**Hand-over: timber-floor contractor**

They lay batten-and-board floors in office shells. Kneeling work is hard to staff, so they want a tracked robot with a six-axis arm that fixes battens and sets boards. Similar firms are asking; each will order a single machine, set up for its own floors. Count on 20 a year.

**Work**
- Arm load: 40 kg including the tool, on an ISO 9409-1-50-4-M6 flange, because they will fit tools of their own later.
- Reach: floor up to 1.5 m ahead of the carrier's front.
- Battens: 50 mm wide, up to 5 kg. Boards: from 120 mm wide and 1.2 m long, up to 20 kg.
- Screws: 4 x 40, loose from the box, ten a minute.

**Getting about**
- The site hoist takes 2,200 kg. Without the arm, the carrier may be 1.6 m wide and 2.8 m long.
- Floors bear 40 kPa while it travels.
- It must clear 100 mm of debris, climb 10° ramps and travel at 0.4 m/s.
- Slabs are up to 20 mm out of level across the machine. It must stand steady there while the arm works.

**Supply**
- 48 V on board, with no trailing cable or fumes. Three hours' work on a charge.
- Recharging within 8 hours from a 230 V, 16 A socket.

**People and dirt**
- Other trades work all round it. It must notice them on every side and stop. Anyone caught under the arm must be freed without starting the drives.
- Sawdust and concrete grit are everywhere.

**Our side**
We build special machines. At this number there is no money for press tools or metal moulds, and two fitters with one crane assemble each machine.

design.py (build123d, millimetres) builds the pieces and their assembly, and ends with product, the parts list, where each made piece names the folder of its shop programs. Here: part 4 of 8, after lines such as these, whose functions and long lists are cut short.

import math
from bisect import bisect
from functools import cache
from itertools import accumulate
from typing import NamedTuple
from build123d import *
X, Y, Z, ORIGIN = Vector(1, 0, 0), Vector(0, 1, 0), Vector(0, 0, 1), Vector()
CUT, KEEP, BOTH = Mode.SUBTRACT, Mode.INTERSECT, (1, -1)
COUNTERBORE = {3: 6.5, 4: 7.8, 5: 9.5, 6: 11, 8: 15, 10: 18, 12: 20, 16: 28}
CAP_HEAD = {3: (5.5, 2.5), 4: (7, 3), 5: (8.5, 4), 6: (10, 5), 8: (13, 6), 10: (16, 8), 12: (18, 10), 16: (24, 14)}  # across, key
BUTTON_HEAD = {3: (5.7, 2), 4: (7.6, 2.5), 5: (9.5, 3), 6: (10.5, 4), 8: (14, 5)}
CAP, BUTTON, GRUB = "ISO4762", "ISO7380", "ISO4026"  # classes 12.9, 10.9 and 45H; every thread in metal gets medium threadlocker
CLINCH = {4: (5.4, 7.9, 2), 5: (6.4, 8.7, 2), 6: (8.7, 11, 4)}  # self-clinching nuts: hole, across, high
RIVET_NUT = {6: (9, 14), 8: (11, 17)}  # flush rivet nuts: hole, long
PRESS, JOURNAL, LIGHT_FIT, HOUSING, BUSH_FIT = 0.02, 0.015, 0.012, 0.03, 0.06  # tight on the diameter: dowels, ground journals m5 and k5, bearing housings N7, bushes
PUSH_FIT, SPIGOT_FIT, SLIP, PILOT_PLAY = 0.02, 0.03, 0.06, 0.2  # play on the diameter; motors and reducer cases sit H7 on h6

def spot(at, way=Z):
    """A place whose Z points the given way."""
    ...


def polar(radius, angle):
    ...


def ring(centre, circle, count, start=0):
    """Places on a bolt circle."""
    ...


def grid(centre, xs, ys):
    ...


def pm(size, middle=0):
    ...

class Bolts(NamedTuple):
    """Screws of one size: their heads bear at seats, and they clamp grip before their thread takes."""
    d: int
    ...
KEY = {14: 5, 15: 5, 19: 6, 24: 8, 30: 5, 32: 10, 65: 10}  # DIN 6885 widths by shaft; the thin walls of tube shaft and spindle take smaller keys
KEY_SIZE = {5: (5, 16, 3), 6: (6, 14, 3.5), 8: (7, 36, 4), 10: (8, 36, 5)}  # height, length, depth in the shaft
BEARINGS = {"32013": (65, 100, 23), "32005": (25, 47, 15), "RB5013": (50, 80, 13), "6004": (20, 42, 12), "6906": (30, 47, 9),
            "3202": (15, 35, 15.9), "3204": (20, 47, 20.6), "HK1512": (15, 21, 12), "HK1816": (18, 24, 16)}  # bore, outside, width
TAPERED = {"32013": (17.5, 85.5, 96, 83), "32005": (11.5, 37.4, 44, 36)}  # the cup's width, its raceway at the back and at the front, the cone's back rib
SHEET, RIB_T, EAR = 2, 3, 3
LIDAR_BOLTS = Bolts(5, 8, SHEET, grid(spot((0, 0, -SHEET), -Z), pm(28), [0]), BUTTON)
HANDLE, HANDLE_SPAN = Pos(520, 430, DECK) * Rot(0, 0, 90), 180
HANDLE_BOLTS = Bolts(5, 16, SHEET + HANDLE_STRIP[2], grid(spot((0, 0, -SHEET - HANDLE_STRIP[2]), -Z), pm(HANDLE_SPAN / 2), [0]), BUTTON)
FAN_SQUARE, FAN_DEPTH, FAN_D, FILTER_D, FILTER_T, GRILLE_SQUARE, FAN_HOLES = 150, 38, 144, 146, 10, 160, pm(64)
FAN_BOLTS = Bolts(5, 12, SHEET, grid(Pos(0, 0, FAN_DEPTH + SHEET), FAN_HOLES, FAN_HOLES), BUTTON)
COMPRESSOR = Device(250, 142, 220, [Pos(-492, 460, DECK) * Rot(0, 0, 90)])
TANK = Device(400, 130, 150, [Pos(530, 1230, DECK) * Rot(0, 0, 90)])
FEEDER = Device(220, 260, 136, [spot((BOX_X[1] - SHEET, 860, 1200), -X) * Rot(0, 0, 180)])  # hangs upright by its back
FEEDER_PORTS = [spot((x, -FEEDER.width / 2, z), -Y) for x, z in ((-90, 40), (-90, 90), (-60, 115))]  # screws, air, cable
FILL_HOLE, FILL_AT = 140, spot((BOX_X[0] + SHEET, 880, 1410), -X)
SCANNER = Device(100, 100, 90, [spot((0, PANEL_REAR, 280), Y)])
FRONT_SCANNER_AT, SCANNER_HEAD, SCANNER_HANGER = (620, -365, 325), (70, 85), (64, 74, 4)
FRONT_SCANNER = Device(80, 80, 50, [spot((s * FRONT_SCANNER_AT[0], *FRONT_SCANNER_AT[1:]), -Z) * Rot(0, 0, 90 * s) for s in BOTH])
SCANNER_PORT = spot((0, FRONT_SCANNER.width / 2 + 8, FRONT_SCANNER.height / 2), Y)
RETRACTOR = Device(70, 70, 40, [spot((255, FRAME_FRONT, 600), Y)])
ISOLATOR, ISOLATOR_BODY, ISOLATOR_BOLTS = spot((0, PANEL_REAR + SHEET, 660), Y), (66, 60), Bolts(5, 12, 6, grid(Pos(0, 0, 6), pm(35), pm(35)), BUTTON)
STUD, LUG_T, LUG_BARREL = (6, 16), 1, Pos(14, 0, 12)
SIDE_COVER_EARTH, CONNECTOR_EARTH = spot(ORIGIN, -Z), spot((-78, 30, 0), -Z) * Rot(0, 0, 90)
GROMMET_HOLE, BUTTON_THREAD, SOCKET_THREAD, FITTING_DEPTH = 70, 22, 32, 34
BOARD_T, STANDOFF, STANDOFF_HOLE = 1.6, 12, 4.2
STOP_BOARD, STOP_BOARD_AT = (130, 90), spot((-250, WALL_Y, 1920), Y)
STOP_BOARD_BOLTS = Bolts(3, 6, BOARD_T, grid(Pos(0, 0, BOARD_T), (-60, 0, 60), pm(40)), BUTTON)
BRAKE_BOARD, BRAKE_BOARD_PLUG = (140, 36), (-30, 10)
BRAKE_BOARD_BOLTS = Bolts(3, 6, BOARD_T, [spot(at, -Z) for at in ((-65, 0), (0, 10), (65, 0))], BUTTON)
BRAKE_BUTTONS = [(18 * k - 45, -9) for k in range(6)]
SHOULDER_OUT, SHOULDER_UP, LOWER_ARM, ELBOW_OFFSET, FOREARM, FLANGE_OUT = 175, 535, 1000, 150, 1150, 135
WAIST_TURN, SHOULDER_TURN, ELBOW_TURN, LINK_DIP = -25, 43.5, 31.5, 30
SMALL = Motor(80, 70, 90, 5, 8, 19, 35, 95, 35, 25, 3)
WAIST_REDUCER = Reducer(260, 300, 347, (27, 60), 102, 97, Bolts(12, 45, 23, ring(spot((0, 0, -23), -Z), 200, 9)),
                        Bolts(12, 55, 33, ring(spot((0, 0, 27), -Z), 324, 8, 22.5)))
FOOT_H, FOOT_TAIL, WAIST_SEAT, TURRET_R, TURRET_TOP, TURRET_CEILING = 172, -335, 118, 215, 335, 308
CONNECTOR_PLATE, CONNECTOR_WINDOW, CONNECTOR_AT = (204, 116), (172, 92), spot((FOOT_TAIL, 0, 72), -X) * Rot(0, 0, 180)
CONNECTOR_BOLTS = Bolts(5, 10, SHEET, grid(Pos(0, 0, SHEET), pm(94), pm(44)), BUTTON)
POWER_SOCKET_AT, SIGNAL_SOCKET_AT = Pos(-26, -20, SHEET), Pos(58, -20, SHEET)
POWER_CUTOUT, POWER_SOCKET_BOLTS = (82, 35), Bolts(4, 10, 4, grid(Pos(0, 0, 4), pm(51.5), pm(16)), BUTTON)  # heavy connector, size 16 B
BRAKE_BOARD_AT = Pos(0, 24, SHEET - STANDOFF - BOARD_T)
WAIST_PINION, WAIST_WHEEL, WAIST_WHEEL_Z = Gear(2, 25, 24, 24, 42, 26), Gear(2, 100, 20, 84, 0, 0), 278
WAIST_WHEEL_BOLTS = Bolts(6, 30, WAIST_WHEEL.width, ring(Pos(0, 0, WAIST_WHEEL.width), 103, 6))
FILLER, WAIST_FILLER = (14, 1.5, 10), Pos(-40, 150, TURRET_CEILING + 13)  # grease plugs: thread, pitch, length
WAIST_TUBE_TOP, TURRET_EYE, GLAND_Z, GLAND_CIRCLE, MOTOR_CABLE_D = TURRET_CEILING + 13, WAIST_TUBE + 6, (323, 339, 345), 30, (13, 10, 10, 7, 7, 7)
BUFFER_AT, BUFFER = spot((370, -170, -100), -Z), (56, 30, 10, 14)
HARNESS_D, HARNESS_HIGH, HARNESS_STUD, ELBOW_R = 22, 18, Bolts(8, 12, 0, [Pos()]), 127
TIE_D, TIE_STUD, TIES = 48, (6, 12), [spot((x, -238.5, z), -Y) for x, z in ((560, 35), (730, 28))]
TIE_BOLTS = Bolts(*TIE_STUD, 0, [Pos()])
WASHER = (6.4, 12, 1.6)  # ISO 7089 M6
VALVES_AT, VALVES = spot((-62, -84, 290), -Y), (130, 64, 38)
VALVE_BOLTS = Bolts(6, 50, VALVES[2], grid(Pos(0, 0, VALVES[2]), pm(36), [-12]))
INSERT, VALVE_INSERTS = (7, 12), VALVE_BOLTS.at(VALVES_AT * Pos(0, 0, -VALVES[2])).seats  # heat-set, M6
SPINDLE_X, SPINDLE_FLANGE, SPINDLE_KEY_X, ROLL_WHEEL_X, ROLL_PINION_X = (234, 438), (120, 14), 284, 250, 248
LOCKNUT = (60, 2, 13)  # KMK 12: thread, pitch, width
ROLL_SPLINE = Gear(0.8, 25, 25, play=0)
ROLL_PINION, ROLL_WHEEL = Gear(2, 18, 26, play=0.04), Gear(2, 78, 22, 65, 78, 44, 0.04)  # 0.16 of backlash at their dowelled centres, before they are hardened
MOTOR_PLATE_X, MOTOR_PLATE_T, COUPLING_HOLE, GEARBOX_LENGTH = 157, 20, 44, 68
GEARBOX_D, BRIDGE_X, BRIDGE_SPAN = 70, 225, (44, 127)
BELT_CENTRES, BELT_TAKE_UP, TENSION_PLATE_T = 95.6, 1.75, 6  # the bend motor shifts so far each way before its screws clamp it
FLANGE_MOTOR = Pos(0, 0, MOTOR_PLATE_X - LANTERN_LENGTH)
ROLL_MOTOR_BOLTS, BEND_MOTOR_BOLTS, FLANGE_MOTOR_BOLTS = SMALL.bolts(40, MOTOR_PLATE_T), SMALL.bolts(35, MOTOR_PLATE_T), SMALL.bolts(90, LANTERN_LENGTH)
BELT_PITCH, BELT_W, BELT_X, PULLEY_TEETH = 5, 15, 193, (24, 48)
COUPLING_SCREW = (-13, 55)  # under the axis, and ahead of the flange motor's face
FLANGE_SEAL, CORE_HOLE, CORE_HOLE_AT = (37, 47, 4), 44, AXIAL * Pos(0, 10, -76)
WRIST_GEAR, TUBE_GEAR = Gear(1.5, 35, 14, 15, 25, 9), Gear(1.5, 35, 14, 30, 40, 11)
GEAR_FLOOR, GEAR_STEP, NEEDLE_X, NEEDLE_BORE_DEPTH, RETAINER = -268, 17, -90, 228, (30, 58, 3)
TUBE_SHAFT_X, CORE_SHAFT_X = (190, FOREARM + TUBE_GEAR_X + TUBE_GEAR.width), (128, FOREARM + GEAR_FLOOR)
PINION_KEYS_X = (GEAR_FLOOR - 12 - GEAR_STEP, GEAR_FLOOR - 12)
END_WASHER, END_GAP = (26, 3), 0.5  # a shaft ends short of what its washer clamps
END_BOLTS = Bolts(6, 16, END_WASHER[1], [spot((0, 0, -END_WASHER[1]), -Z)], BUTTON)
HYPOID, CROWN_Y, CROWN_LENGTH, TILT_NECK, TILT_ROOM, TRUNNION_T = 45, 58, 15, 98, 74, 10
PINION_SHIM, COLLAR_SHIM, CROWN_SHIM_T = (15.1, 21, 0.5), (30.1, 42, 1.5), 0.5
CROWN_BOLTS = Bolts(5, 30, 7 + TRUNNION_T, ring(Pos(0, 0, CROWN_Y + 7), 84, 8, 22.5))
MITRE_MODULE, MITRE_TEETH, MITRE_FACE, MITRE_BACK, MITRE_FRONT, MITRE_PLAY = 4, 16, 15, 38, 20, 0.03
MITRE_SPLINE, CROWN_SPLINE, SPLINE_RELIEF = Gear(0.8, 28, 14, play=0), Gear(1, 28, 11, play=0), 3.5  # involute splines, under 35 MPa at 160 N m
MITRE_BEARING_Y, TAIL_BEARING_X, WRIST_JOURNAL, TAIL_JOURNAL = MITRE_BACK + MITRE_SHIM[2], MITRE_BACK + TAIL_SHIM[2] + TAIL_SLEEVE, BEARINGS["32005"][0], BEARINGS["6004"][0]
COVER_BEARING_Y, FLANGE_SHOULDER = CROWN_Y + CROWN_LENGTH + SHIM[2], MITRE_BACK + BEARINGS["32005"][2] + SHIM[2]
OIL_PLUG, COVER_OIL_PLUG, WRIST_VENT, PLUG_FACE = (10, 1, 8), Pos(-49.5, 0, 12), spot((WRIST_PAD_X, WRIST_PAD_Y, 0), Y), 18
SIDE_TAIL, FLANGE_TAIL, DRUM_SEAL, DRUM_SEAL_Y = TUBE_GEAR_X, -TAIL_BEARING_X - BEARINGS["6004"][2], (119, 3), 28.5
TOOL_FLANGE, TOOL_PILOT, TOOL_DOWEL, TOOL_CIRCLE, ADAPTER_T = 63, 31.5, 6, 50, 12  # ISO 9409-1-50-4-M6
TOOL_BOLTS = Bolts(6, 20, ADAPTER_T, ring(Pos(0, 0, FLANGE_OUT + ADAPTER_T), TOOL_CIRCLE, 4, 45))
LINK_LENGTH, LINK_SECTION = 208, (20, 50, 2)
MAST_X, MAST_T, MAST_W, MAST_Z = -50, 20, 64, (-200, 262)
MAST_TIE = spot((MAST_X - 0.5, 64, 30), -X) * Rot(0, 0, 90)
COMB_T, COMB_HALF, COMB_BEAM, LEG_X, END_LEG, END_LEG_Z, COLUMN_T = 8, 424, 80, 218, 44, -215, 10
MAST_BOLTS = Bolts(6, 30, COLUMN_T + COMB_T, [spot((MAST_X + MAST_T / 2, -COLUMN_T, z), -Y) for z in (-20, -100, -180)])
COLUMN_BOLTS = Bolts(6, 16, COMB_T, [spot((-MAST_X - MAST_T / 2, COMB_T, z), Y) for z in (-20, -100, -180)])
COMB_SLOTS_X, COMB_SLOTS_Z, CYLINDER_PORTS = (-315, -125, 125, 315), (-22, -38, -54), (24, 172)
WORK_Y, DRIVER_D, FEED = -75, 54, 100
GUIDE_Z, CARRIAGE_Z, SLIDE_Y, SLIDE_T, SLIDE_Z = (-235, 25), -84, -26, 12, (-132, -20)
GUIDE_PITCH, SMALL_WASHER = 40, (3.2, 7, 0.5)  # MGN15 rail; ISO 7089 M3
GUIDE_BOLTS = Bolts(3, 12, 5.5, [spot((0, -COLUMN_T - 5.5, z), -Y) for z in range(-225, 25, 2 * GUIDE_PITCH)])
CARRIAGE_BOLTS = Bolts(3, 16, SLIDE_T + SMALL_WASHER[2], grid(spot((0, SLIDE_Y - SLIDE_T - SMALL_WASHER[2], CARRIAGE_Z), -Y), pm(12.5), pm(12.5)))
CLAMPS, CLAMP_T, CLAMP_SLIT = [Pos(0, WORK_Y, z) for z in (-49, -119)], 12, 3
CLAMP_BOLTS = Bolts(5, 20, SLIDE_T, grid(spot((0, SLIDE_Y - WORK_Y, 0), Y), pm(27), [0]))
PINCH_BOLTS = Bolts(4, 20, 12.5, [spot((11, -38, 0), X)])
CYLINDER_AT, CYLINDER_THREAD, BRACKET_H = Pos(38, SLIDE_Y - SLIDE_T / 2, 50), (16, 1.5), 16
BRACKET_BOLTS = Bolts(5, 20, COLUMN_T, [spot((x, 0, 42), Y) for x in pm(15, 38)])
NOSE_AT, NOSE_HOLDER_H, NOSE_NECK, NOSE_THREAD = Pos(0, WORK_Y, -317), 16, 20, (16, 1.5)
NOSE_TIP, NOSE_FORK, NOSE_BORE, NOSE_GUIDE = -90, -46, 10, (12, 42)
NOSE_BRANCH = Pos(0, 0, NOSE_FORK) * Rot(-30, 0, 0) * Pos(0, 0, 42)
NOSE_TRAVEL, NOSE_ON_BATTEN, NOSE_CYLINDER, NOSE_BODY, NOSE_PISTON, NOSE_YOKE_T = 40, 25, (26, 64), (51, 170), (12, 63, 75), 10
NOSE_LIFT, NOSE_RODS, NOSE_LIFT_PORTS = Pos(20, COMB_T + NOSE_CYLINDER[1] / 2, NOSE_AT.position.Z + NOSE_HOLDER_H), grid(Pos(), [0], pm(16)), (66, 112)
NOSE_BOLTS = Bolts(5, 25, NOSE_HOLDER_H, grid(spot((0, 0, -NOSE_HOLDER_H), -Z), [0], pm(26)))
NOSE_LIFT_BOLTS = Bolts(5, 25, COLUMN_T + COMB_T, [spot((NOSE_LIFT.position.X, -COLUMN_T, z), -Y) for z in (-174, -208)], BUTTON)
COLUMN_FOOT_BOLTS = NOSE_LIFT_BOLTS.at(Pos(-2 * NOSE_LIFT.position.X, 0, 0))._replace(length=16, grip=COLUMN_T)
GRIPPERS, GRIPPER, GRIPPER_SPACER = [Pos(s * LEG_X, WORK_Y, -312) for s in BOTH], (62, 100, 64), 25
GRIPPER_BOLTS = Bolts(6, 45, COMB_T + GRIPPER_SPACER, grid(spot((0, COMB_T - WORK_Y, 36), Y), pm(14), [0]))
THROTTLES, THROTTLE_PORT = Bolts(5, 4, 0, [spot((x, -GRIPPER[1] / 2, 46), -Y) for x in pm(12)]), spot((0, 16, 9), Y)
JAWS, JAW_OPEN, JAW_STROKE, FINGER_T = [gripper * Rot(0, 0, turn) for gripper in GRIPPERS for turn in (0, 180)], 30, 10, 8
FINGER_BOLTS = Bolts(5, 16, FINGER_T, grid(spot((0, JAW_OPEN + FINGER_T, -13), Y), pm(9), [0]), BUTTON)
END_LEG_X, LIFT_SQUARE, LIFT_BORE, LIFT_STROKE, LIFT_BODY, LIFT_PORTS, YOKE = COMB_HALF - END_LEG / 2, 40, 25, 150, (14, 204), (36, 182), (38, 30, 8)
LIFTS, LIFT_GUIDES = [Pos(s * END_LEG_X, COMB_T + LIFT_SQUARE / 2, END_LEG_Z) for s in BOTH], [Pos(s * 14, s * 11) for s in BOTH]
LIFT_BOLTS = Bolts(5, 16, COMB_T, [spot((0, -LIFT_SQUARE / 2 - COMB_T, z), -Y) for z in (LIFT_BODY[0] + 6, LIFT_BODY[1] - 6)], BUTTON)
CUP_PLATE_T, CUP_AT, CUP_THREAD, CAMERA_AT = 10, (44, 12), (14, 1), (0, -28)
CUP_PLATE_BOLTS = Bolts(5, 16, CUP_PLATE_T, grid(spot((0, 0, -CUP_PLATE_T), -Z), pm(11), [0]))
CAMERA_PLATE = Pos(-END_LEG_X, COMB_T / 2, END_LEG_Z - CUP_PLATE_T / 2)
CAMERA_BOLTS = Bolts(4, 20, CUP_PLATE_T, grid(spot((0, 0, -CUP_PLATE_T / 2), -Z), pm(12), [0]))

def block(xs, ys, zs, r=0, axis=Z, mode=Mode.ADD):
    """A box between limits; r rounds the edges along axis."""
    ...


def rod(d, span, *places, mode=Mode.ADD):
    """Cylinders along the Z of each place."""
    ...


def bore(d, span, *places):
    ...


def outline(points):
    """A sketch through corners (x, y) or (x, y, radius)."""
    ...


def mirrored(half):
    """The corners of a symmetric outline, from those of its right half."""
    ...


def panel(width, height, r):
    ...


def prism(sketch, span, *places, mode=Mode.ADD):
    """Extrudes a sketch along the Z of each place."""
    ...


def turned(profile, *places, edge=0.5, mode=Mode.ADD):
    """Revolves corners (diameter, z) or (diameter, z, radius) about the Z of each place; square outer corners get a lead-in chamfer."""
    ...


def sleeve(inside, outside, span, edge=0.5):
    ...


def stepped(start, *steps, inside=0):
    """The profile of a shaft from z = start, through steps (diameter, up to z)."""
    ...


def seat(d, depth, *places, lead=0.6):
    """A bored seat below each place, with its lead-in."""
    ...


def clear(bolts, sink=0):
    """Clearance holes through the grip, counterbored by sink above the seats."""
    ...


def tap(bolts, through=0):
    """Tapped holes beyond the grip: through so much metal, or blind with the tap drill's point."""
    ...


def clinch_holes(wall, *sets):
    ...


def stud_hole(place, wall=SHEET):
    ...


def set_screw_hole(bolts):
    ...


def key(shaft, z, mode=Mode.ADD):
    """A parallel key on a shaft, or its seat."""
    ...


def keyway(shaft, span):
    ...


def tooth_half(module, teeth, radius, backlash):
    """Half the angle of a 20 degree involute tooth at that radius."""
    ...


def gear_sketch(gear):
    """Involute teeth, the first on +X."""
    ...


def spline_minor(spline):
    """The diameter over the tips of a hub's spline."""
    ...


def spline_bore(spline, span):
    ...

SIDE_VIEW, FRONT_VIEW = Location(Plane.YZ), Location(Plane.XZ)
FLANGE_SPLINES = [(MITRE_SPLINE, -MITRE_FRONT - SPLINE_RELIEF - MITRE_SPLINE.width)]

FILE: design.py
def make_flange_shaft():
    """Its face is an ISO 9409-1-50-4-M6 tool flange."""
    with BuildPart() as part:
        (spline, z), = FLANGE_SPLINES
        turned(stepped(FLANGE_TAIL + END_GAP, (TAIL_JOURNAL + LIGHT_FIT, z), (TAIL_JOURNAL - 0.2, -MITRE_FRONT), (WRIST_JOURNAL + JOURNAL, FLANGE_SHOULDER),
                       (FLANGE_SEAL[0], FLANGE_OUT - 12), (TOOL_FLANGE, FLANGE_OUT)))
        seat(TOOL_PILOT, 6, Pos(0, 0, FLANGE_OUT))
        prism(gear_sketch(spline), (z, z + spline.width))
        tap(END_BOLTS.at(Pos(0, 0, FLANGE_TAIL)))
        tap(TOOL_BOLTS, through=12)
        bore(TOOL_DOWEL - PRESS, (FLANGE_OUT - 13, FLANGE_OUT), Pos(TOOL_CIRCLE / 2, 0))
    return part.part


# ---- Arm: bought pieces

def motor_section(motor, inset=0):
    """Square, with the corners cleared for the flange screws."""
    half, notch = motor.square / 2 - inset, motor.circle / 2 ** 1.5 - motor.screw
    quarter = [(half, notch), (notch, notch), (notch, half)]
    return outline([tuple(Vector(p).rotate(Axis.Z, turn))[:2] for turn in range(0, 360, 90) for p in quarter])


def make_motor_stator(motor):
    with BuildPart() as part:
        prism(panel(motor.square, motor.square, motor.screw), (-motor.flange, 0))
        prism(motor_section(motor), (-motor.stator, -motor.flange))
        turned(stepped(-1, (motor.pilot, motor.spigot)))
        turned(stepped(-motor.stator, (motor.shaft + 0.1, 14 - motor.stator), (motor.square / 2 + 1, -20), (motor.shaft + 0.1, motor.spigot)), edge=0, mode=CUT)
        clear(motor.bolts(0))
    return part.part


def make_motor_rotor(motor):
    disc = -motor.stator - motor.brake / 2
    with BuildPart() as part:
        turned(stepped(8 - motor.stator - motor.brake - motor.resolver, (12, disc - 4), (0.6 * motor.square, disc + 4), (motor.shaft, 14.1 - motor.stator),
                       (motor.square / 2, -20.1), (motor.shaft, motor.shaft_length)))
        key(motor.shaft, motor.shaft_length - KEY_SIZE[KEY[motor.shaft]][1] / 2 - 4)
    return part.part


def make_motor_brake(motor):
    with BuildPart() as part:
        prism(motor_section(motor, 1), (-motor.stator - motor.brake, -motor.stator))
        bore(motor.shaft + 1, (-motor.stator - motor.brake, -motor.stator))
        bore(0.6 * motor.square + 2, pm(4.2, -motor.stator - motor.brake / 2))
    return part.part


def make_motor_resolver(motor):
    back = -motor.stator - motor.brake
    with BuildPart() as part:
        prism(panel(motor.square - 6, motor.square - 6, 0.42 * motor.square), (back - motor.resolver, back))
        chamfer(part.edges().group_by(Axis.Z)[0], 4)
        bore(13, (back - motor.resolver + 7, back))
        prism(outline(mirrored([(9, -9, 7), (9, 7, 2)])), (0, 6), motor.port, mode=CUT)  # keyed socket for power, brake and resolver
    return part.part


def make_reducer_case(reducer):
    low, high = reducer.flange_span
    with BuildPart() as part:
        turned(stepped(8, (reducer.case, low), (reducer.flange, high), (reducer.case, reducer.length), inside=reducer.hub + 0.1), edge=1)
        bore(reducer.hub + 14.1, (19.95, reducer.length - 11.95))
        clear(reducer.case_bolts)
    return part.part


def make_reducer_hub(reducer):
    with BuildPart() as part:
        turned(stepped(0, (reducer.hub, 20), (reducer.hub + 14, reducer.length - 12), (reducer.hub, reducer.length), inside=reducer.bore), edge=1)
        bore(reducer.bore + 7.1, (0, 7.05))
        tap(reducer.hub_bolts)
    return part.part


def make_waist_input():
    top = WAIST_WHEEL_Z - WAIST_SEAT
    with BuildPart() as part:
        turned(stepped(2, (WAIST_REDUCER.bore + 7, 7), (WAIST_REDUCER.bore - 0.1, WAIST_REDUCER.length + 0.1), (104, top - 24), (120, top), (WAIST_WHEEL.bore, top + 8), inside=76))
        tap(WAIST_WHEEL_BOLTS.at(Pos(0, 0, top)))
    return part.part


def make_input_gear(reducer, motor, reach, screw):
    """Sits on the motor's shaft, and ends reach from the motor's face in the reducer."""
    with BuildPart() as part:
        turned(stepped(6, (reducer.bore - 0.1, reach)), edge=1)
        bore(motor.shaft, (0, motor.shaft_length))
        keyway(motor.shaft, (0, motor.shaft_length))
        set_screw_hole(screw)
    return part.part


def make_roll_gearbox():
    with BuildPart() as part:
        prism(panel(SMALL.square, SMALL.square, 10), (MOTOR_PLATE_T, MOTOR_PLATE_T + 13))
        turned(stepped(MOTOR_PLATE_T - 4, (GEARBOX_D, MOTOR_PLATE_T + GEARBOX_LENGTH)))
        turned(stepped(0, (32.1, MOTOR_PLATE_T + 32), (48.1, MOTOR_PLATE_T + 52), (28.1, 100)), edge=0, mode=CUT)
        tap(ROLL_MOTOR_BOLTS, through=13)
    return part.part


def make_roll_sun():
    with BuildPart() as part:
        turned(stepped(8, (32, MOTOR_PLATE_T + 31.5)))
        bore(SMALL.shaft, (0, SMALL.shaft_length))
        keyway(SMALL.shaft, (0, SMALL.shaft_length))
    return part.part


CARRIER_END = spot((0, 0, ROLL_PINION_X - MOTOR_PLATE_X + ROLL_PINION.width), -Z)


def make_roll_carrier():
    pinion = ROLL_PINION_X - MOTOR_PLATE_X
    with BuildPart() as part:
        turned(stepped(MOTOR_PLATE_T + 32.1, (48, MOTOR_PLATE_T + 51.9), (28, pinion)))
        prism(gear_sketch(ROLL_SPLINE), (pinion, pinion + ROLL_SPLINE.width))
        tap(END_BOLTS.at(CARRIER_END))
    return part.part


def pulley_d(teeth):
    """Outside diameter of an HTD 5M pulley."""
    return teeth * BELT_PITCH / math.pi - 1.14


def make_pulley(teeth, shaft, span, screw):
    """The belt starts at z = 0."""
    across = pulley_d(teeth)
    with BuildPart() as part:
        rod(across, (-1, BELT_W + 1))
        bore(3.1, (-1, BELT_W + 1), *ring(Pos(), across - 1.2, teeth))
        rod(across + 6, pm(0.75), *(Pos(0, 0, z) for z in (-1.75, BELT_W + 1.75)))
        rod(shaft + 10, span)
        bore(shaft, (-60, 60))
        keyway(shaft, (-60, 60))
        set_screw_hole(screw)
    return part.part


def make_belt():
    def loop(grow):
        small, large = (pulley_d(teeth) / 2 + grow for teeth in PULLEY_TEETH)
        leave = math.degrees(math.acos((large - small) / BELT_CENTRES))
        near, far = [Vector(polar(large, s * leave)) for s in BOTH], [Vector(polar(small, s * leave)) + X * BELT_CENTRES for s in BOTH]
        return Face(Wire([Edge.make_three_point_arc(near[0], X * -large, near[1]), Edge.make_line(near[1], far[1]),
                          Edge.make_three_point_arc(far[1], X * (BELT_CENTRES + small), far[0]), Edge.make_line(far[0], near[0])]))

    with BuildPart() as part:
        prism(loop(1.7), (0, BELT_W))
        prism(loop(0), (0, BELT_W), mode=CUT)
    return part.part


def make_coupling():
    """Z starts at the flange motor's face."""
    gap = CORE_SHAFT_X[0] - FLANGE_MOTOR.position.Z
    with BuildPart() as part:
        turned(stepped(14, (40, 32), (34, 44), (40, 62)))
        bore(SMALL.shaft, (0, SMALL.shaft_length))
        keyway(SMALL.shaft, (0, SMALL.shaft_length))
        bore(WRIST_GEAR.bore, (gap, 70))
        clamp = spot((6, *COUPLING_SCREW), X)
        bore(COUNTERBORE[4], (0, 20), clamp)
        prism(hexagon(3), (-2.5, 0), clamp, mode=CUT)
    return part.part


def make_locknut():
    with BuildPart() as part:
        sleeve(LOCKNUT[0], 80, (0, LOCKNUT[2]))
        prism(panel(6, 7, 0.5), (0, LOCKNUT[2]), *(Rot(0, 0, turn) * Pos(40, 0) for turn in range(0, 360, 90)), mode=CUT)
    return part.part


def make_hypoid_pinion():
    """Z runs along the forearm, from the wrist's centre."""
    with BuildPart() as part:
        turned([*stepped(SIDE_TAIL + END_GAP, (WRIST_GEAR.bore + LIGHT_FIT, GEAR_FLOOR + BEARINGS["3202"][2] + PINION_SHIM[2]), (BEARINGS["HK1816"][0], -66))[:-1],
                *((d, z + shift) for z in (-64, -58, -52) for d, shift in ((13.5, 0), (17.5, 2), (17.5, 3), (13.5, 5))), (0, -47)])  # teeth
        for z in PINION_KEYS_X:
            key(WRIST_GEAR.bore, z, CUT)
        tap(END_BOLTS.at(Pos(0, 0, SIDE_TAIL)))
    return part.part


def make_crown_wheel():
    with BuildPart() as part:
        turned(stepped(CROWN_Y, (132, CROWN_Y + CROWN_LENGTH - 5), (106, CROWN_Y + CROWN_LENGTH - 2), (37, CROWN_Y + CROWN_LENGTH), inside=spline_minor(CROWN_SPLINE)))
        prism(outline([(50, -5), (65, 1), (65, 5), (50, -1.8)]), (CROWN_Y - 3.3, CROWN_Y), *(Rot(0, 0, 360 * k / HYPOID) for k in range(HYPOID)))  # teeth
        spline_bore(CROWN_SPLINE, (CROWN_Y, CROWN_Y + CROWN_LENGTH))
        clear(CROWN_BOLTS, sink=8)
    return part.part


def make_mitre_gear():
    """The apex is the origin."""
    pitch, lean = MITRE_MODULE * MITRE_TEETH / 2, math.sqrt(0.5)
    cone, toe = pitch / lean, 1 - MITRE_FACE * lean / pitch

    def heel(height, side):
        across = (cone + height) * math.radians(tooth_half(MITRE_MODULE, MITRE_TEETH / lean, cone + height, MITRE_PLAY))
        radius = pitch + height * lean
        return Vector(*polar(radius, side * math.degrees(across / radius)), pitch - height * lean)

    heights = [MITRE_MODULE * k for k in (-1.6, -0.7, -0.5, -0.25, 0, 0.25, 0.5, 0.75, 1)]
    corners = [*(heel(h, -1) for h in heights), *(heel(h, 1) for h in heights[::-1])]
    corners = [p * (cone / p.dot(Vector(lean, 0, lean))) for p in corners]
    tooth = Solid.make_loft([Wire.make_polygon([p * size for p in corners]) for size in (toe + 0.01, 0.99)], ruled=True)
    root = (pitch - 1.25 * MITRE_MODULE * lean, pitch + 1.25 * MITRE_MODULE * lean)
    with BuildPart() as part:
        turned([(0, MITRE_FRONT), (2 * root[0] * toe - 4, MITRE_FRONT), (2 * root[0] * toe, root[1] * toe), (2 * root[0], root[1]), (55, MITRE_BACK), (0, MITRE_BACK)])
        add([Rot(0, 0, 360 * k / MITRE_TEETH) * tooth for k in range(MITRE_TEETH)])
        spline_bore(MITRE_SPLINE, (MITRE_FRONT, MITRE_BACK))
    return part.part


def race(name):
    """The diameters of a bearing's inner shoulder, its rolling elements' path and its outer shoulder."""
    inside, outside, _ = BEARINGS[name]
    return [inside + share * (outside - inside) for share in (0.34, 0.8, 0.68)]


def make_outer_ring(name):
    _, outside, width = BEARINGS[name]
    with BuildPart() as part:
        sleeve(race(name)[2], outside, (0, width))
        bore(race(name)[1] + 0.04, pm(0.3 * width + 0.02, width / 2))
    return part.part


def make_inner_ring(name):
    inside, _, width = BEARINGS[name]
    shoulder, path, _ = race(name)
    with BuildPart() as part:
        turned(stepped(0, (shoulder, 0.2 * width), (path, 0.8 * width), (shoulder, width), inside=inside))
    return part.part


def make_bearing_cup(name):
    """Its back is z = 0."""
    (width, narrow, wide, _), outside = TAPERED[name], BEARINGS[name][1]
    with BuildPart() as part:
        turned([(narrow, 0), (outside, 0), (outside, width), (wide, width)])
    return part.part


def make_bearing_cone(name):
    """With its rollers."""
    (cup, narrow, wide, rib), (inside, _, width) = TAPERED[name], BEARINGS[name]
    with BuildPart() as part:
        turned([(inside, 0), (narrow - 0.04, 0), (wide - 0.04, cup), (rib, cup + 2), (rib, width), (inside, width)])
    return part.part


def make_ring(inside, outside, width):
    """A bush or needle cup."""
    with BuildPart() as part:
        sleeve(inside, outside, (0, width))
    return part.part


def make_circlip(clip):
    span, eyes = (0, clip.thick), [Pos(polar(clip.eye_circle / 2, s * clip.spread)) for s in BOTH]
    with BuildPart() as part:
        sleeve(*sorted((clip.groove, clip.rim)), span, edge=0)
        rod(2 * clip.eye, span, *eyes)
        bore(clip.eye, span, *eyes)
        block((0, clip.groove), pm(eyes[0].position.Y - 0.9 * clip.eye), span, mode=CUT)
    return part.part


def make_lip_seal(inside, outside, width):
    """Its rubber rim is larger than its seat."""
    return make_ring(inside, outside + 0.2, width)

def make_washer(inside, outside, thick):
    with BuildPart() as part:
        sleeve(inside, outside, (0, thick), edge=0)
    return part.part


def make_o_ring(inside, cord):
    with BuildPart() as part:
        Torus((inside + cord) / 2, cord / 2)
    return part.part


def make_core_plug():
    with BuildPart() as part:
        turned([(0, 0), (CORE_HOLE - 0.3, 0, 2), (CORE_HOLE - 0.3, 10), (CORE_HOLE - 3.3, 10), (CORE_HOLE - 3.3, 1.5), (0, 1.5)], edge=0)
    return part.part


def hexagon(flats):
    return outline([polar(flats / math.sqrt(3), turn) for turn in range(0, 360, 60)])


def make_filler_plug(size=FILLER):
    across, _, length = size
    with BuildPart() as part:
        turned(stepped(-length, (across, 0)))
        prism(hexagon(across / 2), (-length / 2, 0), mode=CUT)
    return part.part


def make_vent_plug():
    with BuildPart() as part:
        turned(stepped(-OIL_PLUG[2], (OIL_PLUG[0], 0), (12, 7)))
        prism(hexagon(14), (0, 4))
    return part.part


def make_hose_tie():
    with BuildPart() as part:
        loop = spot((0, 0, TIE_D / 2 + 1.5), X)
        rod(TIE_D + 3, pm(4), loop)
        turned(stepped(-TIE_STUD[1], (TIE_STUD[0], -0.5), (12, 3)), edge=0)
        bore(TIE_D, pm(10), loop)
    return part.part


def make_harness_clamp():
    with BuildPart() as part:
        loop = spot((0, 0, HARNESS_HIGH), X)
        rod(HARNESS_D + 8, pm(10), loop)
        turned(stepped(-HARNESS_STUD.length, (HARNESS_STUD.d, 0), (13, 6)), edge=0)
        bore(HARNESS_D, pm(20), loop)
    return part.part


def make_waist_gland():
    low, face, top = GLAND_Z
    with BuildPart() as part:
        turned(stepped(low, (TURRET_EYE + 2, face), (TURRET_EYE + 12, top)), edge=1)
        for d, place in zip(MOTOR_CABLE_D, ring(Pos(), GLAND_CIRCLE, len(MOTOR_CABLE_D), 90)):
            bore(d, (low, top), place)
    return part.part


def make_key(width):
    height, length, _ = KEY_SIZE[width]
    with BuildPart() as part:
        prism(panel(width, length, width / 2), (0, height))
    return part.part


def make_dowel(d, length):
    with BuildPart() as part:
        turned(stepped(0, (d, length)), edge=0.6)
    return part.part


def make_buffer():
    across, height, thread, stud = BUFFER
    with BuildPart() as part:
        turned([(0, -stud), (thread, -stud), (thread, 0), (across, 0), (across - 6, height, 8), (0, height)])
    return part.part


def make_grommet(hole, wall, inside=0):
    with BuildPart() as part:
        turned(stepped(-2, (hole + 1.4, 0), (hole, wall), (hole + 8, wall + 2), inside=inside), edge=0)
    return part.part


def make_filling_cap():
    with BuildPart() as part:
        add(make_grommet(FILL_HOLE, SHEET))
        prism(panel(50, 8, 4), (SHEET, 22))  # pull tab
    return part.part


@cache
def make_screw(head, d, length):
    if head == GRUB:
        return make_set_screw(d, length)
    across, socket = (CAP_HEAD if head == CAP else BUTTON_HEAD)[d]
    high = d if head == CAP else 0.55 * d
    crown = [(across, 0.9 * high), (0.88 * across, high)] if head == CAP else [(across, 0.15 * high), (0.9 * across, 0.4 * high), (0.5 * across, high)]
    with BuildPart() as part:
        turned([(0, -length), (d - 1.2, -length), (d, 0.6 - length), (d, 0), (across, 0), *crown, (0, high)], edge=0)
        prism(hexagon(socket), (0.45 * high, high), mode=CUT)
    return part.part


def make_set_screw(d, length):
    with BuildPart() as part:
        turned([(0, -length), (0.76 * d, -length), (d, 0.12 * d - length), (d, 0), (0, 0)], edge=0)
        prism(hexagon(d / 2), (-0.39 * length, 0), mode=CUT)
    return part.part


@cache
def make_clinch_nut(d):
    hole, across, high = CLINCH[d]
    with BuildPart() as part:
        turned(stepped(-0.9, (hole, 0), (across, high), inside=d), edge=0)
    return part.part


@cache
def make_rivet_nut(d):
    hole, length = RIVET_NUT[d]
    with BuildPart() as part:
        sleeve(d, hole, (-length, 0), edge=0)
    return part.part


# ---- Tool

def make_tool_adapter():
    with BuildPart() as part:
        turned(stepped(FLANGE_OUT - 4, (TOOL_PILOT - SLIP, FLANGE_OUT), (TOOL_FLANGE + 5, FLANGE_OUT + ADAPTER_T)))
        clear(TOOL_BOLTS)
        bore(TOOL_DOWEL + 0.1, (FLANGE_OUT - 1, FLANGE_OUT + ADAPTER_T), Pos(TOOL_CIRCLE / 2, 0))
    return part.part


def make_tool_link():
    """Solid bar along X; its far end is mitred to stand plumb. Its ends are bevelled for flush butt welds and drawn as welded"""
    with BuildPart() as part:
        prism(panel(*LINK_SECTION), (0, LINK_LENGTH + 40), SIDE_VIEW)
        split(bisect_by=Plane((LINK_LENGTH, 0, 0), z_dir=X.rotate(Axis.Y, -LINK_DIP)), keep=Keep.BOTTOM)
    return part.part


def make_tool_mast():
    with BuildPart() as part:
        block((MAST_X, MAST_X + MAST_T), (COMB_T, COMB_T + MAST_W), MAST_Z, 4, X)
        prism(panel(36, 60, 18), pm(80), *grid(SIDE_VIEW, [COMB_T + MAST_W / 2], (-140, -60, 205)), mode=CUT)  # tube ways
        tap(MAST_BOLTS)
        tap(TIE_BOLTS.at(MAST_TIE), through=MAST_T + 1)
    return part.part


def make_comb_beam():
    leg, foot, arch = 27, -300, 26
    half = [(COMB_HALF, 0, 8), (COMB_HALF, END_LEG_Z), (COMB_HALF - END_LEG, END_LEG_Z), (COMB_HALF - END_LEG, -COMB_BEAM, arch), (LEG_X + leg, -COMB_BEAM, arch),
            (LEG_X + leg, foot, 4), (LEG_X - leg, foot, 4), (LEG_X - leg, -COMB_BEAM, arch), (58, -COMB_BEAM, arch), (58, -218, 4)]
    with BuildPart() as part:
        prism(outline(mirrored(half)), (-COMB_T, 0), FRONT_VIEW)
        prism(panel(36, 8, 4), pm(20), *grid(FRONT_VIEW, COMB_SLOTS_X, COMB_SLOTS_Z), mode=CUT)
        prism(panel(24, 32, 8), pm(20), *grid(FRONT_VIEW, pm(LEG_X), [-150]), mode=CUT)  # way for the grippers' tubes
        clear(MAST_BOLTS)
        clear(GRIPPER_BOLTS.at(*GRIPPERS))
        clear(COLUMN_BOLTS)
        clear(NOSE_LIFT_BOLTS)
        tap(COLUMN_FOOT_BOLTS, through=COMB_T)
        tap(CAMERA_BOLTS.at(CAMERA_PLATE))
        clear(LIFT_BOLTS.at(*LIFTS))
        bore(12, pm(40), *(LIFTS[0] * spot((0, 0, z), Y) for z in LIFT_PORTS))
    return part.part


def make_tool_column():
    with BuildPart() as part:
        prism(outline(mirrored([(61, CYLINDER_AT.position.Z, 4), (61, -222, 4), (39, -222, 6), (39, NOSE_AT.position.Z, 4)])), (0, COLUMN_T), FRONT_VIEW)
        block(pm(NOSE_NECK / 2 + 2), pm(20), (NOSE_AT.position.Z - 20, GUIDE_Z[0] + 2), 8, Y, CUT)  # way for the nose's holder and hose
        for bolts in (MAST_BOLTS, BRACKET_BOLTS, NOSE_LIFT_BOLTS, COLUMN_FOOT_BOLTS):
            clear(bolts)
        tap(COLUMN_BOLTS, through=COLUMN_T)
        tap(GUIDE_BOLTS, through=COLUMN_T)
    return part.part


ROD_END = Bolts(6, 12, 0, [Pos(CYLINDER_AT.position.X, CYLINDER_AT.position.Y, SLIDE_Z[1])])


def make_driver_slide():
    with BuildPart() as part:
        block((-34, 46), (SLIDE_Y - SLIDE_T, SLIDE_Y), SLIDE_Z, 3, Y)
        clear(CARRIAGE_BOLTS)
        clear(CLAMP_BOLTS.at(*CLAMPS))
        tap(ROD_END)
    return part.part


def clamp_outline():
    return outline(mirrored([(34, SLIDE_Y - SLIDE_T - WORK_Y), (34, -16, 12), (18, -30, 8), (11, -30, 3.5), (11, -44, 2)]))


def make_driver_clamp():
    with BuildPart() as part:
        prism(clamp_outline(), pm(CLAMP_T / 2))
        bore(DRIVER_D, pm(CLAMP_T))
        block(pm(CLAMP_SLIT / 2), (-50, 0), pm(CLAMP_T), mode=CUT)
        clear(PINCH_BOLTS._replace(grip=10))
        tap(PINCH_BOLTS, through=10)
        tap(CLAMP_BOLTS)
    return part.part


def make_cylinder_bracket():
    with BuildPart() as part:
        prism(outline(mirrored([(22, -COLUMN_T - CYLINDER_AT.position.Y), (22, 4, 4), (12, -13, 4)])), (-BRACKET_H, 0))
        bore(CYLINDER_THREAD[0], (-BRACKET_H, 0))
        tap(BRACKET_BOLTS.within(CYLINDER_AT))
    return part.part


def hose_slot():
    return Pos(0, 37) * panel(16, 42, 7)


def make_nose_holder():
    """Reaches through the column, from the nose to the cylinder's yoke."""
    neck, front, back = NOSE_NECK / 2, -WORK_Y - COLUMN_T - 5, 5 - WORK_Y
    (left, right), end = pm(NOSE_CYLINDER[0] / 2, NOSE_LIFT.position.X), COMB_T + NOSE_CYLINDER[1] - WORK_Y
    head = mirrored([(neck, front, 6), (32, front, 3), (32, 36, 6), (15, 10, 8), (15, -15, 10)])
    with BuildPart() as part:
        prism(outline([*head, (-neck, back + 15, 6), (left, end, 4), (right, end, 4), (right, back, 3), (neck, back, 6)]), (0, NOSE_HOLDER_H))
        prism(hose_slot(), (0, NOSE_HOLDER_H), mode=CUT)
        bore(NOSE_THREAD[0], (0, NOSE_HOLDER_H))
        clear(NOSE_BOLTS.at(NOSE_LIFT).within(NOSE_AT))
    return part.part


def make_gripper_spacer():
    with BuildPart() as part:
        block(pm(25), (GRIPPER[1] / 2, -WORK_Y), (16, 56), 3, Y)
        clear(GRIPPER_BOLTS)
    return part.part


def make_finger():
    with BuildPart() as part:
        block(pm(21), (JAW_OPEN, JAW_OPEN + FINGER_T), (-90, -3), 3, Y)
        clear(FINGER_BOLTS)
    return part.part


def make_cup_plate():
    with BuildPart() as part:
        prism(outline([(-22, -15, 6), (22, -15, 6), (60, -4, 6), (60, 28, 6), (20, 28, 6), (-22, 15, 6)]), pm(CUP_PLATE_T / 2))
        bore(CUP_THREAD[0], pm(CUP_PLATE_T), Pos(CUP_AT))
        clear(CUP_PLATE_BOLTS.at(Pos(0, 0, CUP_PLATE_T / 2)))
    return part.part


def make_camera_plate():
    with BuildPart() as part:
        block(pm(END_LEG / 2), (-44, 7), pm(CUP_PLATE_T / 2), 5)
        bore(8, pm(CUP_PLATE_T), Pos(CAMERA_AT))
        clear(CAMERA_BOLTS)
    return part.part


LIFT_PISTON = (LIFT_BODY[0] + 14 + LIFT_STROKE, LIFT_BODY[1] - 12)


def make_lift_cylinder():
    """Each chamber has a port in front and one behind."""
    with BuildPart() as part:
        prism(panel(LIFT_SQUARE, LIFT_SQUARE, 4), LIFT_BODY)
        turned(stepped(LIFT_BODY[0], (10 + SLIP, LIFT_PISTON[0] - LIFT_STROKE), (LIFT_BORE, LIFT_PISTON[1])), edge=0, mode=CUT)
        bore(6 + SLIP, (LIFT_BODY[0], LIFT_PISTON[1] + 4), *LIFT_GUIDES)
        bore(7, (-3, 0), *(spot((0, s * LIFT_SQUARE / 2, z), s * Y) for s in BOTH for z in LIFT_PORTS))
        tap(LIFT_BOLTS)
    return part.part


def make_lift_piston():
    with BuildPart() as part:
        prism(panel(*YOKE[:2], 3), (0, YOKE[2]))
        turned(stepped(YOKE[2], (10, LIFT_PISTON[0]), (LIFT_BORE - SLIP, LIFT_PISTON[1])), edge=0)
        rod(6, (YOKE[2], LIFT_PISTON[1]), *LIFT_GUIDES)
        tap(CUP_PLATE_BOLTS, through=YOKE[2])
    return part.part


def make_nose_cylinder():
    across, low, high = NOSE_PISTON
    with BuildPart() as part:
        prism(panel(*NOSE_CYLINDER, 3), NOSE_BODY)
        turned(stepped(NOSE_BODY[0], (6 + SLIP, low), (across, high + NOSE_TRAVEL)), edge=0, mode=CUT)
        bore(10 + SLIP, NOSE_BODY, *NOSE_RODS)
        bore(7, (-3, 0), *(spot((0, NOSE_CYLINDER[1] / 2, z), Y) for z in NOSE_LIFT_PORTS))
        bore(NOSE_LIFT_BOLTS.d, (-9, 0), *NOSE_LIFT_BOLTS.within(NOSE_LIFT).mouths)
    return part.part


def make_nose_piston():
    across, low, high = NOSE_PISTON
    with BuildPart() as part:
        prism(panel(*NOSE_CYLINDER, 3), (0, NOSE_YOKE_T))
        turned(stepped(NOSE_YOKE_T, (6, low), (across - SLIP, high)), edge=0)
        rod(10, (NOSE_YOKE_T, NOSE_BODY[1] - NOSE_TRAVEL), *NOSE_RODS)
        tap(NOSE_BOLTS, through=NOSE_YOKE_T)
    return part.part


def make_cup_stem():
    with BuildPart() as part:
        turned(stepped(-66, (12, -58), (22, -28), (16, -12), (24, -CUP_PLATE_T / 2), (CUP_THREAD[0], 20), (11, 52), inside=4))
    return part.part


def make_suction_cup():
    with BuildPart() as part:
        turned([(12, -58), (92, -58, 5), (96, -72), (102, -84), (97, -84), (80, -70), (12, -70)], edge=0)
    return part.part


def make_camera():
    with BuildPart() as part:
        turned(stepped(-96, (32, -70), (38, -22), (24, -CUP_PLATE_T / 2), (8, 4)), edge=1)
        bore(24, (-96, -93))
    return part.part


def make_guide_rail():
    with BuildPart() as part:
        block(pm(7.5), (-COLUMN_T - 10, -COLUMN_T), GUIDE_Z)
        for x in pm(7.5):
            block(pm(1.5, x), pm(1.25, -COLUMN_T - 7), GUIDE_Z, mode=CUT)
        clear(GUIDE_BOLTS.at(Pos(), Pos(0, 0, GUIDE_PITCH)), sink=5)
    return part.part


def make_carriage():
    with BuildPart() as part:
        block(pm(16), (SLIDE_Y, -COLUMN_T - 4), pm(29, CARRIAGE_Z))
        block(pm(7.54), (-COLUMN_T - 10.04, 0), GUIDE_Z, mode=CUT)
        for x in pm(7.5):
            block(pm(1.46, x), pm(1.21, -COLUMN_T - 7), pm(29, CARRIAGE_Z))
        bore(CARRIAGE_BOLTS.d, (-5, 0), *CARRIAGE_BOLTS.mouths)
    return part.part


def make_cylinder():
    """ISO 6432, 16 bore; its shoulder is z = 0."""
    with BuildPart() as part:
        turned(stepped(-BRACKET_H, (CYLINDER_THREAD[0], 0), (22, 36), (19, 156), (22, 186)))
        rod(12, (0, 32), *(spot((0, 0, z), X) for z in CYLINDER_PORTS))
        turned(stepped(-BRACKET_H, (6.06, 36), (16, 36 + FEED + 14)), edge=0, mode=CUT)
    return part.part


def make_piston():
    with BuildPart() as part:
        turned(stepped(SLIDE_Z[1] - ROD_END.length - CYLINDER_AT.position.Z, (6, 36 + FEED), (15.94, 36 + FEED + 14)))
    return part.part


def make_screwdriver():
    with BuildPart() as part:
        turned([(0, -127), (DRIVER_D, -127), (DRIVER_D, 190, 10), (0, 190)])
        bore(14.06, (-127, -70))
    return part.part


def make_driver_inlet():
    with BuildPart() as part:
        turned(stepped(190, (22, 262), (13, 316), (21, 378)), edge=1.5)
    return part.part


def make_driver_spindle():
    with BuildPart() as part:
        turned([(0, -284), (2, -284), (6, -276), *stepped(-276, (6, -160), (34, -127.1), (14, -70.1))[2:]])  # the feed's stroke ends with the screw's head flush
        turned(stepped(-160, (NOSE_GUIDE[0] + 2, -133), inside=6), edge=0, mode=CUT)  # the chuck passes over the nose's guide
    return part.part


def make_driver_nose():
    """A 4 x 40 screw is blown in by the branch, and stands below the fork with its point in the sprung jaws, which the bit pushes it through."""
    with BuildPart() as part:
        turned([(0, NOSE_TIP), (24, NOSE_TIP), (32, NOSE_TIP + 10), (32, NOSE_FORK), (26, NOSE_FORK + 6),
                *stepped(NOSE_FORK + 6, (18, -14), (22, 0), (NOSE_THREAD[0], NOSE_HOLDER_H), NOSE_GUIDE)[1:]])
        rod(15, (-36, 0), NOSE_BRANCH)
        turned([(0, NOSE_TIP), (3.5, NOSE_TIP), *stepped(NOSE_TIP + 10, (NOSE_BORE + 0.5, -20), (6.5, NOSE_GUIDE[1]))[1:]], edge=0, mode=CUT)
        bore(NOSE_BORE, (-42, 0), NOSE_BRANCH)
        block(pm(0.5), pm(20), (NOSE_TIP, NOSE_TIP + 30), mode=CUT)  # between the jaws
    return part.part


def make_throttle_elbow():
    with BuildPart() as part:
        turned(stepped(-THROTTLES.length, (THROTTLES.d, 0), (12, 16), (7, 24)))
        rod(10, (-16, 0), THROTTLE_PORT)
    return part.part


def make_gripper():
    width, length, height = GRIPPER
    with BuildPart() as part:
        block(pm(width / 2), pm(length / 2), (0, height), 5)
        for s in BOTH:
            travel = (s * (JAW_OPEN - JAW_STROKE - 16), s * JAW_OPEN)
            block(pm(16.05), travel, (0, 8), mode=CUT)
            block(pm(22.05), travel, (7.95, 20.05), mode=CUT)
        tap(GRIPPER_BOLTS)
        tap(THROTTLES)
    return part.part


def make_jaw():
    with BuildPart() as part:
        block(pm(16), (JAW_OPEN - 16, JAW_OPEN), (-24, 8))
        block(pm(22), (JAW_OPEN - 16, JAW_OPEN), (8, 20))
        tap(FINGER_BOLTS)
    return part.part


# ---- Electrics: bought pieces

def ears(device):
    block(pm(device.length / 2 + 4 * device.screw), pm(device.width / 2), (0, EAR), 3)
    clear(device.bolts)


def make_device(device, fins=0):
    """A cased unit with a row of plain sockets on top, and cooling fins if it has any."""
    length, width, height = device[:3]
    with BuildPart() as part:
        block(pm(length / 2), pm(width / 2), (0, height), 4)
        ears(device)
        prism(panel(length / 6, min(width / 3, 24), 2), (height - 5, height), *grid(Pos(), (-length / 4, 0, length / 4), [0]), mode=CUT)
        if fins:
            prism(outline(mirrored([(2, -8), (2, 8)])), (height / 4, height), *grid(Pos(), [(k + 0.5 - fins / 2) * (length - 20) / fins for k in range(fins)], pm(width / 2)), mode=CUT)
    return part.part


def make_valve_block():
    length, width, height = VALVES
    with BuildPart() as part:
        block(pm(length / 2), pm(width / 2), (0, height), 3)
        prism(panel(2, width + 2, 0.5), (height - 12, height), *grid(Pos(), (-48, -24, -8, 8, 24, 48), [0]), mode=CUT)
        clear(VALVE_BOLTS)
    return part.part


def make_compressor():
    length, width, height = COMPRESSOR[:3]
    with BuildPart() as part:
        ears(COMPRESSOR)
        block(pm(70), pm(40), (0, 30))
        turned(stepped(-length / 2, (130, length / 2)), spot((0, 0, 80), X), edge=8)
        prism(panel(80, 80, 14), (110, height), *grid(Pos(), pm(85), [0]))
    return part.part


def make_air_tank():
    length, width, height = TANK[:3]
    with BuildPart() as part:
        ears(TANK)
        for x in pm(120):
            block(pm(15, x), pm(40), (0, 50))
        turned([(0, -length / 2), (width, -length / 2, 40), (width, length / 2, 40), (0, length / 2)], spot((0, 0, height - width / 2), X))
        rod(34, (height - 10, height + 36), Pos(140, 0))  # regulator
    return part.part


def make_fan():
    with BuildPart() as part:
        prism(panel(FAN_SQUARE, FAN_SQUARE, 8), (-FILTER_T, FAN_DEPTH))
        turned(stepped(-FILTER_T, (FILTER_D, 0), (FAN_D, FAN_DEPTH)), edge=0, mode=CUT)
        prism(panel(FILTER_D, 4, 0.5), (0, 3), Rot(0, 0, 45), Rot(0, 0, -45))  # the mat lies on this cross
        rod(54, (2, FAN_DEPTH))
        prism(outline([(-16, -13), (-13, -13), (16, 13), (13, 13)]), (18, FAN_D / 2), *(Rot(0, 0, turn) * spot((0, 0, 20), X) for turn in range(0, 360, 72)))
        tap(FAN_BOLTS, through=FAN_DEPTH + FILTER_T)
    return part.part


def make_fan_filter():
    with BuildPart() as part:
        rod(FILTER_D, (-FILTER_T - SHEET, 0))
    return part.part


def make_feeder():
    """Y is up. Steps lift the screws out of the open hopper to the rail and escapement beside it."""
    length, high, deep = FEEDER[:3]
    top = high / 2
    steps = [(-10 - 12 * k - tread, top - 130 + 35 * k) for k in range(4) for tread in (0, 12)]
    with BuildPart() as part:
        block(pm(length / 2), pm(top), (0, deep), 4)
        ears(FEEDER)
        prism(outline([(length / 2 - 6, top), (length / 2 - 6, top - 40), *steps, (steps[-1][0], top)]), (6, deep - 3), mode=CUT)
        rod(16, (-1, 8), *FEEDER_PORTS)
    return part.part


def make_retractor():
    with BuildPart() as part:
        ears(RETRACTOR)
        turned(stepped(0, (RETRACTOR.length - 2, RETRACTOR.height)), edge=3)
    return part.part


def make_scanner():
    """Its window runs round the three free sides."""
    length, width, height = SCANNER[:3]
    with BuildPart() as part:
        add(make_device(SCANNER))
        block(pm(length), (18, 42), (20, height), mode=CUT)
        rod(66, (18, 42), spot((0, 0, 50), Y))
    return part.part


def make_front_scanner():
    (length, width, height), (across, end) = FRONT_SCANNER[:3], SCANNER_HEAD
    with BuildPart() as part:
        block(pm(length / 2), pm(width / 2), (0, height), 8)
        ears(FRONT_SCANNER)
        turned([(0, height), (across - 10, height), (across, end - 4), (across, end), (0, end)])
        rod(14, (-9, 0), SCANNER_PORT)
    return part.part


def make_isolator():
    across, deep = ISOLATOR_BODY
    with BuildPart() as part:
        prism(panel(90, 90, 8), (0, ISOLATOR_BOLTS.grip))
        turned(stepped(-deep, (across, 0), (60, 20)))
        prism(panel(14, 70, 6), (20, 42))
        bore(8, pm(10), spot((0, 22, 31), X))  # for a padlock
        clear(ISOLATOR_BOLTS)
    return part.part


def make_power_socket():
    length, width = POWER_CUTOUT
    with BuildPart() as part:
        prism(panel(113, 43, 4), (0, POWER_SOCKET_BOLTS.grip))
        prism(panel(93, 43, 6), (0, 29))
        prism(panel(length - 2, width - 1, 3), (-FITTING_DEPTH, 0))
        prism(outline([(-40, -16, 8), (40, -16, 2), (40, 16, 2), (-40, 16, 2)]), (24, 29), mode=CUT)  # keyed mouth
        clear(POWER_SOCKET_BOLTS)
    return part.part


def make_lidar():
    with BuildPart() as part:
        turned([(0, 0), (88, 0), (88, 14), (80, 16), (80, 30), (84, 32), (84, 42, 6), (0, 42)])
        tap(LIDAR_BOLTS)
    return part.part


def make_handle():
    with BuildPart() as part:
        with BuildLine(Plane.XZ) as bow_line:
            FilletPolyline((-HANDLE_SPAN / 2, 0), (-HANDLE_SPAN / 2, 74), (HANDLE_SPAN / 2, 74), (HANDLE_SPAN / 2, 0), radius=16)
        with BuildSketch(Pos(-HANDLE_SPAN / 2, 0, 0)):
            Circle(6)
        sweep(path=bow_line.line)
        tap(HANDLE_BOLTS)
    return part.part


def make_panel_fitting(thread, *head):
    """A button, switch or socket: its threaded barrel goes through the panel, whose face is z = 0."""
    with BuildPart() as part:
        turned(stepped(-FITTING_DEPTH, (thread - 3, -14), (thread, 0), *head))
    return part.part


def make_panel_nut(thread):
    with BuildPart() as part:
        prism(outline([polar(0.72 * thread, turn) for turn in range(0, 360, 60)]), (-SHEET - 6, -SHEET))
        bore(thread, (-10, 0))
    return part.part


def make_earth_stud():
    d, length = STUD
    with BuildPart() as part:
        turned([(0, 0), (d, 0), (d, length - 0.6), (d - 1.2, length), (0, length)], edge=0)
    return part.part


def make_earth_lug():
    with BuildPart() as part:
        prism(panel(26, 12, 6), (0, LUG_T), Pos(7, 0))
        rod(8, (-12, 0), LUG_BARREL)
        bore(WASHER[0], (0, LUG_T))
    return part.part


def make_earth_nut():
    with BuildPart() as part:
        prism(hexagon(10), (0, 5.2))
        turned([(0, 5.2), (9.4, 5.2), (8, 7), (0, 7)], edge=0)
        bore(STUD[0], (0, 7))
    return part.part


def make_insert():
    with BuildPart() as part:
        sleeve(VALVE_BOLTS.d, INSERT[0], (-INSERT[1], 0), edge=0)
    return part.part


def make_standoff():
    with BuildPart() as part:
        sleeve(3, STANDOFF_HOLE, (0, STANDOFF), edge=0)
    return part.part


# ---- Boards and the foot's connector plate

def make_connector_plate():
    with BuildPart() as part:
        prism(panel(*CONNECTOR_PLATE, 8), (0, SHEET))
        bore(SOCKET_THREAD + 0.5, pm(5), SIGNAL_SOCKET_AT)
        prism(panel(*POWER_CUTOUT, 3), pm(5), POWER_SOCKET_AT, mode=CUT)
        clinch_holes(SHEET, POWER_SOCKET_BOLTS.at(POWER_SOCKET_AT))
        bore(STANDOFF_HOLE, pm(30), *BRAKE_BOARD_BOLTS.at(BRAKE_BOARD_AT).seats)
        bore(9, pm(30), *(BRAKE_BOARD_AT * Pos(at) for at in BRAKE_BUTTONS))
        clear(CONNECTOR_BOLTS)
        stud_hole(CONNECTOR_EARTH)
    return part.part


def bare_board(size, bolts):
    with BuildPart() as part:
        block(pm(size[0] / 2), pm(size[1] / 2), (0, BOARD_T))
        bore(3.2, pm(5), *bolts.seats)
    return part.part


def make_stop_board():
    return bare_board(STOP_BOARD, STOP_BOARD_BOLTS)


def make_brake_board():
    return bare_board(BRAKE_BOARD, BRAKE_BOARD_BOLTS)


# ---- Assembly

PLACES, BODIES, SCREWS, INSERTED = {}, {"chassis": []}, {}, {}


def fit(name, piece, carrier, *places):
    """Copies of a piece at these places; carrier is the body that carries them, or the bodies that share them in turn."""
    places, carriers = places or [Pos()], [carrier] if isinstance(carrier, str) else carrier
    for k, place in enumerate(places):
        copy = f"{name}-{len(copies(name)) + 1}"
        PLACES[copy] = place
        BODIES.setdefault(carriers[k * len(carriers) // len(places)], []).append(copy)
    return [place * piece for place in places]


def screws(name, bolts, carrier, *frames):
    SCREWS[name] = {"bought": f"{bolts.head} M{bolts.d}x{bolts.length}", "finish": "zinc steel"}
    return fit(name, make_screw(bolts.head, bolts.d, bolts.length), carrier, *bolts.at(*frames or [Pos()]).seats)


def inserted(name, piece, places, hosts):
    """Nuts or studs that are set into sheets; the hosts share them in turn."""
    sheets, before = [copy for host in hosts for copy in copies(host)], len(copies(name))
    for k in range(len(places)):
        INSERTED.setdefault(sheets[k * len(sheets) // len(places)], []).append(f"{name}-{before + k + 1}")
    return fit(name, piece, "chassis", *places)


def clinch_nuts(hosts, wall, *sets):
    return inserted(f"Clinch nut M{sets[0].d}", make_clinch_nut(sets[0].d), [place for bolts in sets for place in bolts.behind(wall)], hosts)


def rivet_nuts(hosts, bolts):
    return inserted(f"Rivet nut M{bolts.d}", make_rivet_nut(bolts.d), bolts.mouths, hosts)


def spigot_seals(name, spigot, cord, carrier, *roots):
    return fit(name, make_o_ring(spigot, cord), carrier, *(root * Pos(0, 0, cord / 2) for root in roots))


def copies(name):
    return [copy for copy in PLACES if name in (copy, copy.rpartition("-")[0])]


def point(frame, *at):
    return [round(v, 4) for v in (frame * Pos(*at)).position]


def heading(frame, way=Z):
    return [round(v, 7) + 0.0 for v in (frame * Pos(way)).position - frame.position]


def made(material, finish, *names):
    return {name: {"folder": name.lower().replace(" ", "_"), "material": material, "finish": finish} for name in names}


def bought(what, finish, material=None, **grams):
    """The pieces of one bought unit, each with its mass."""
    return {name.replace("_", " "): {"bought": what, "finish": finish, "grams": mass, **({"material": material} if material else {})} for name, mass in grams.items()}
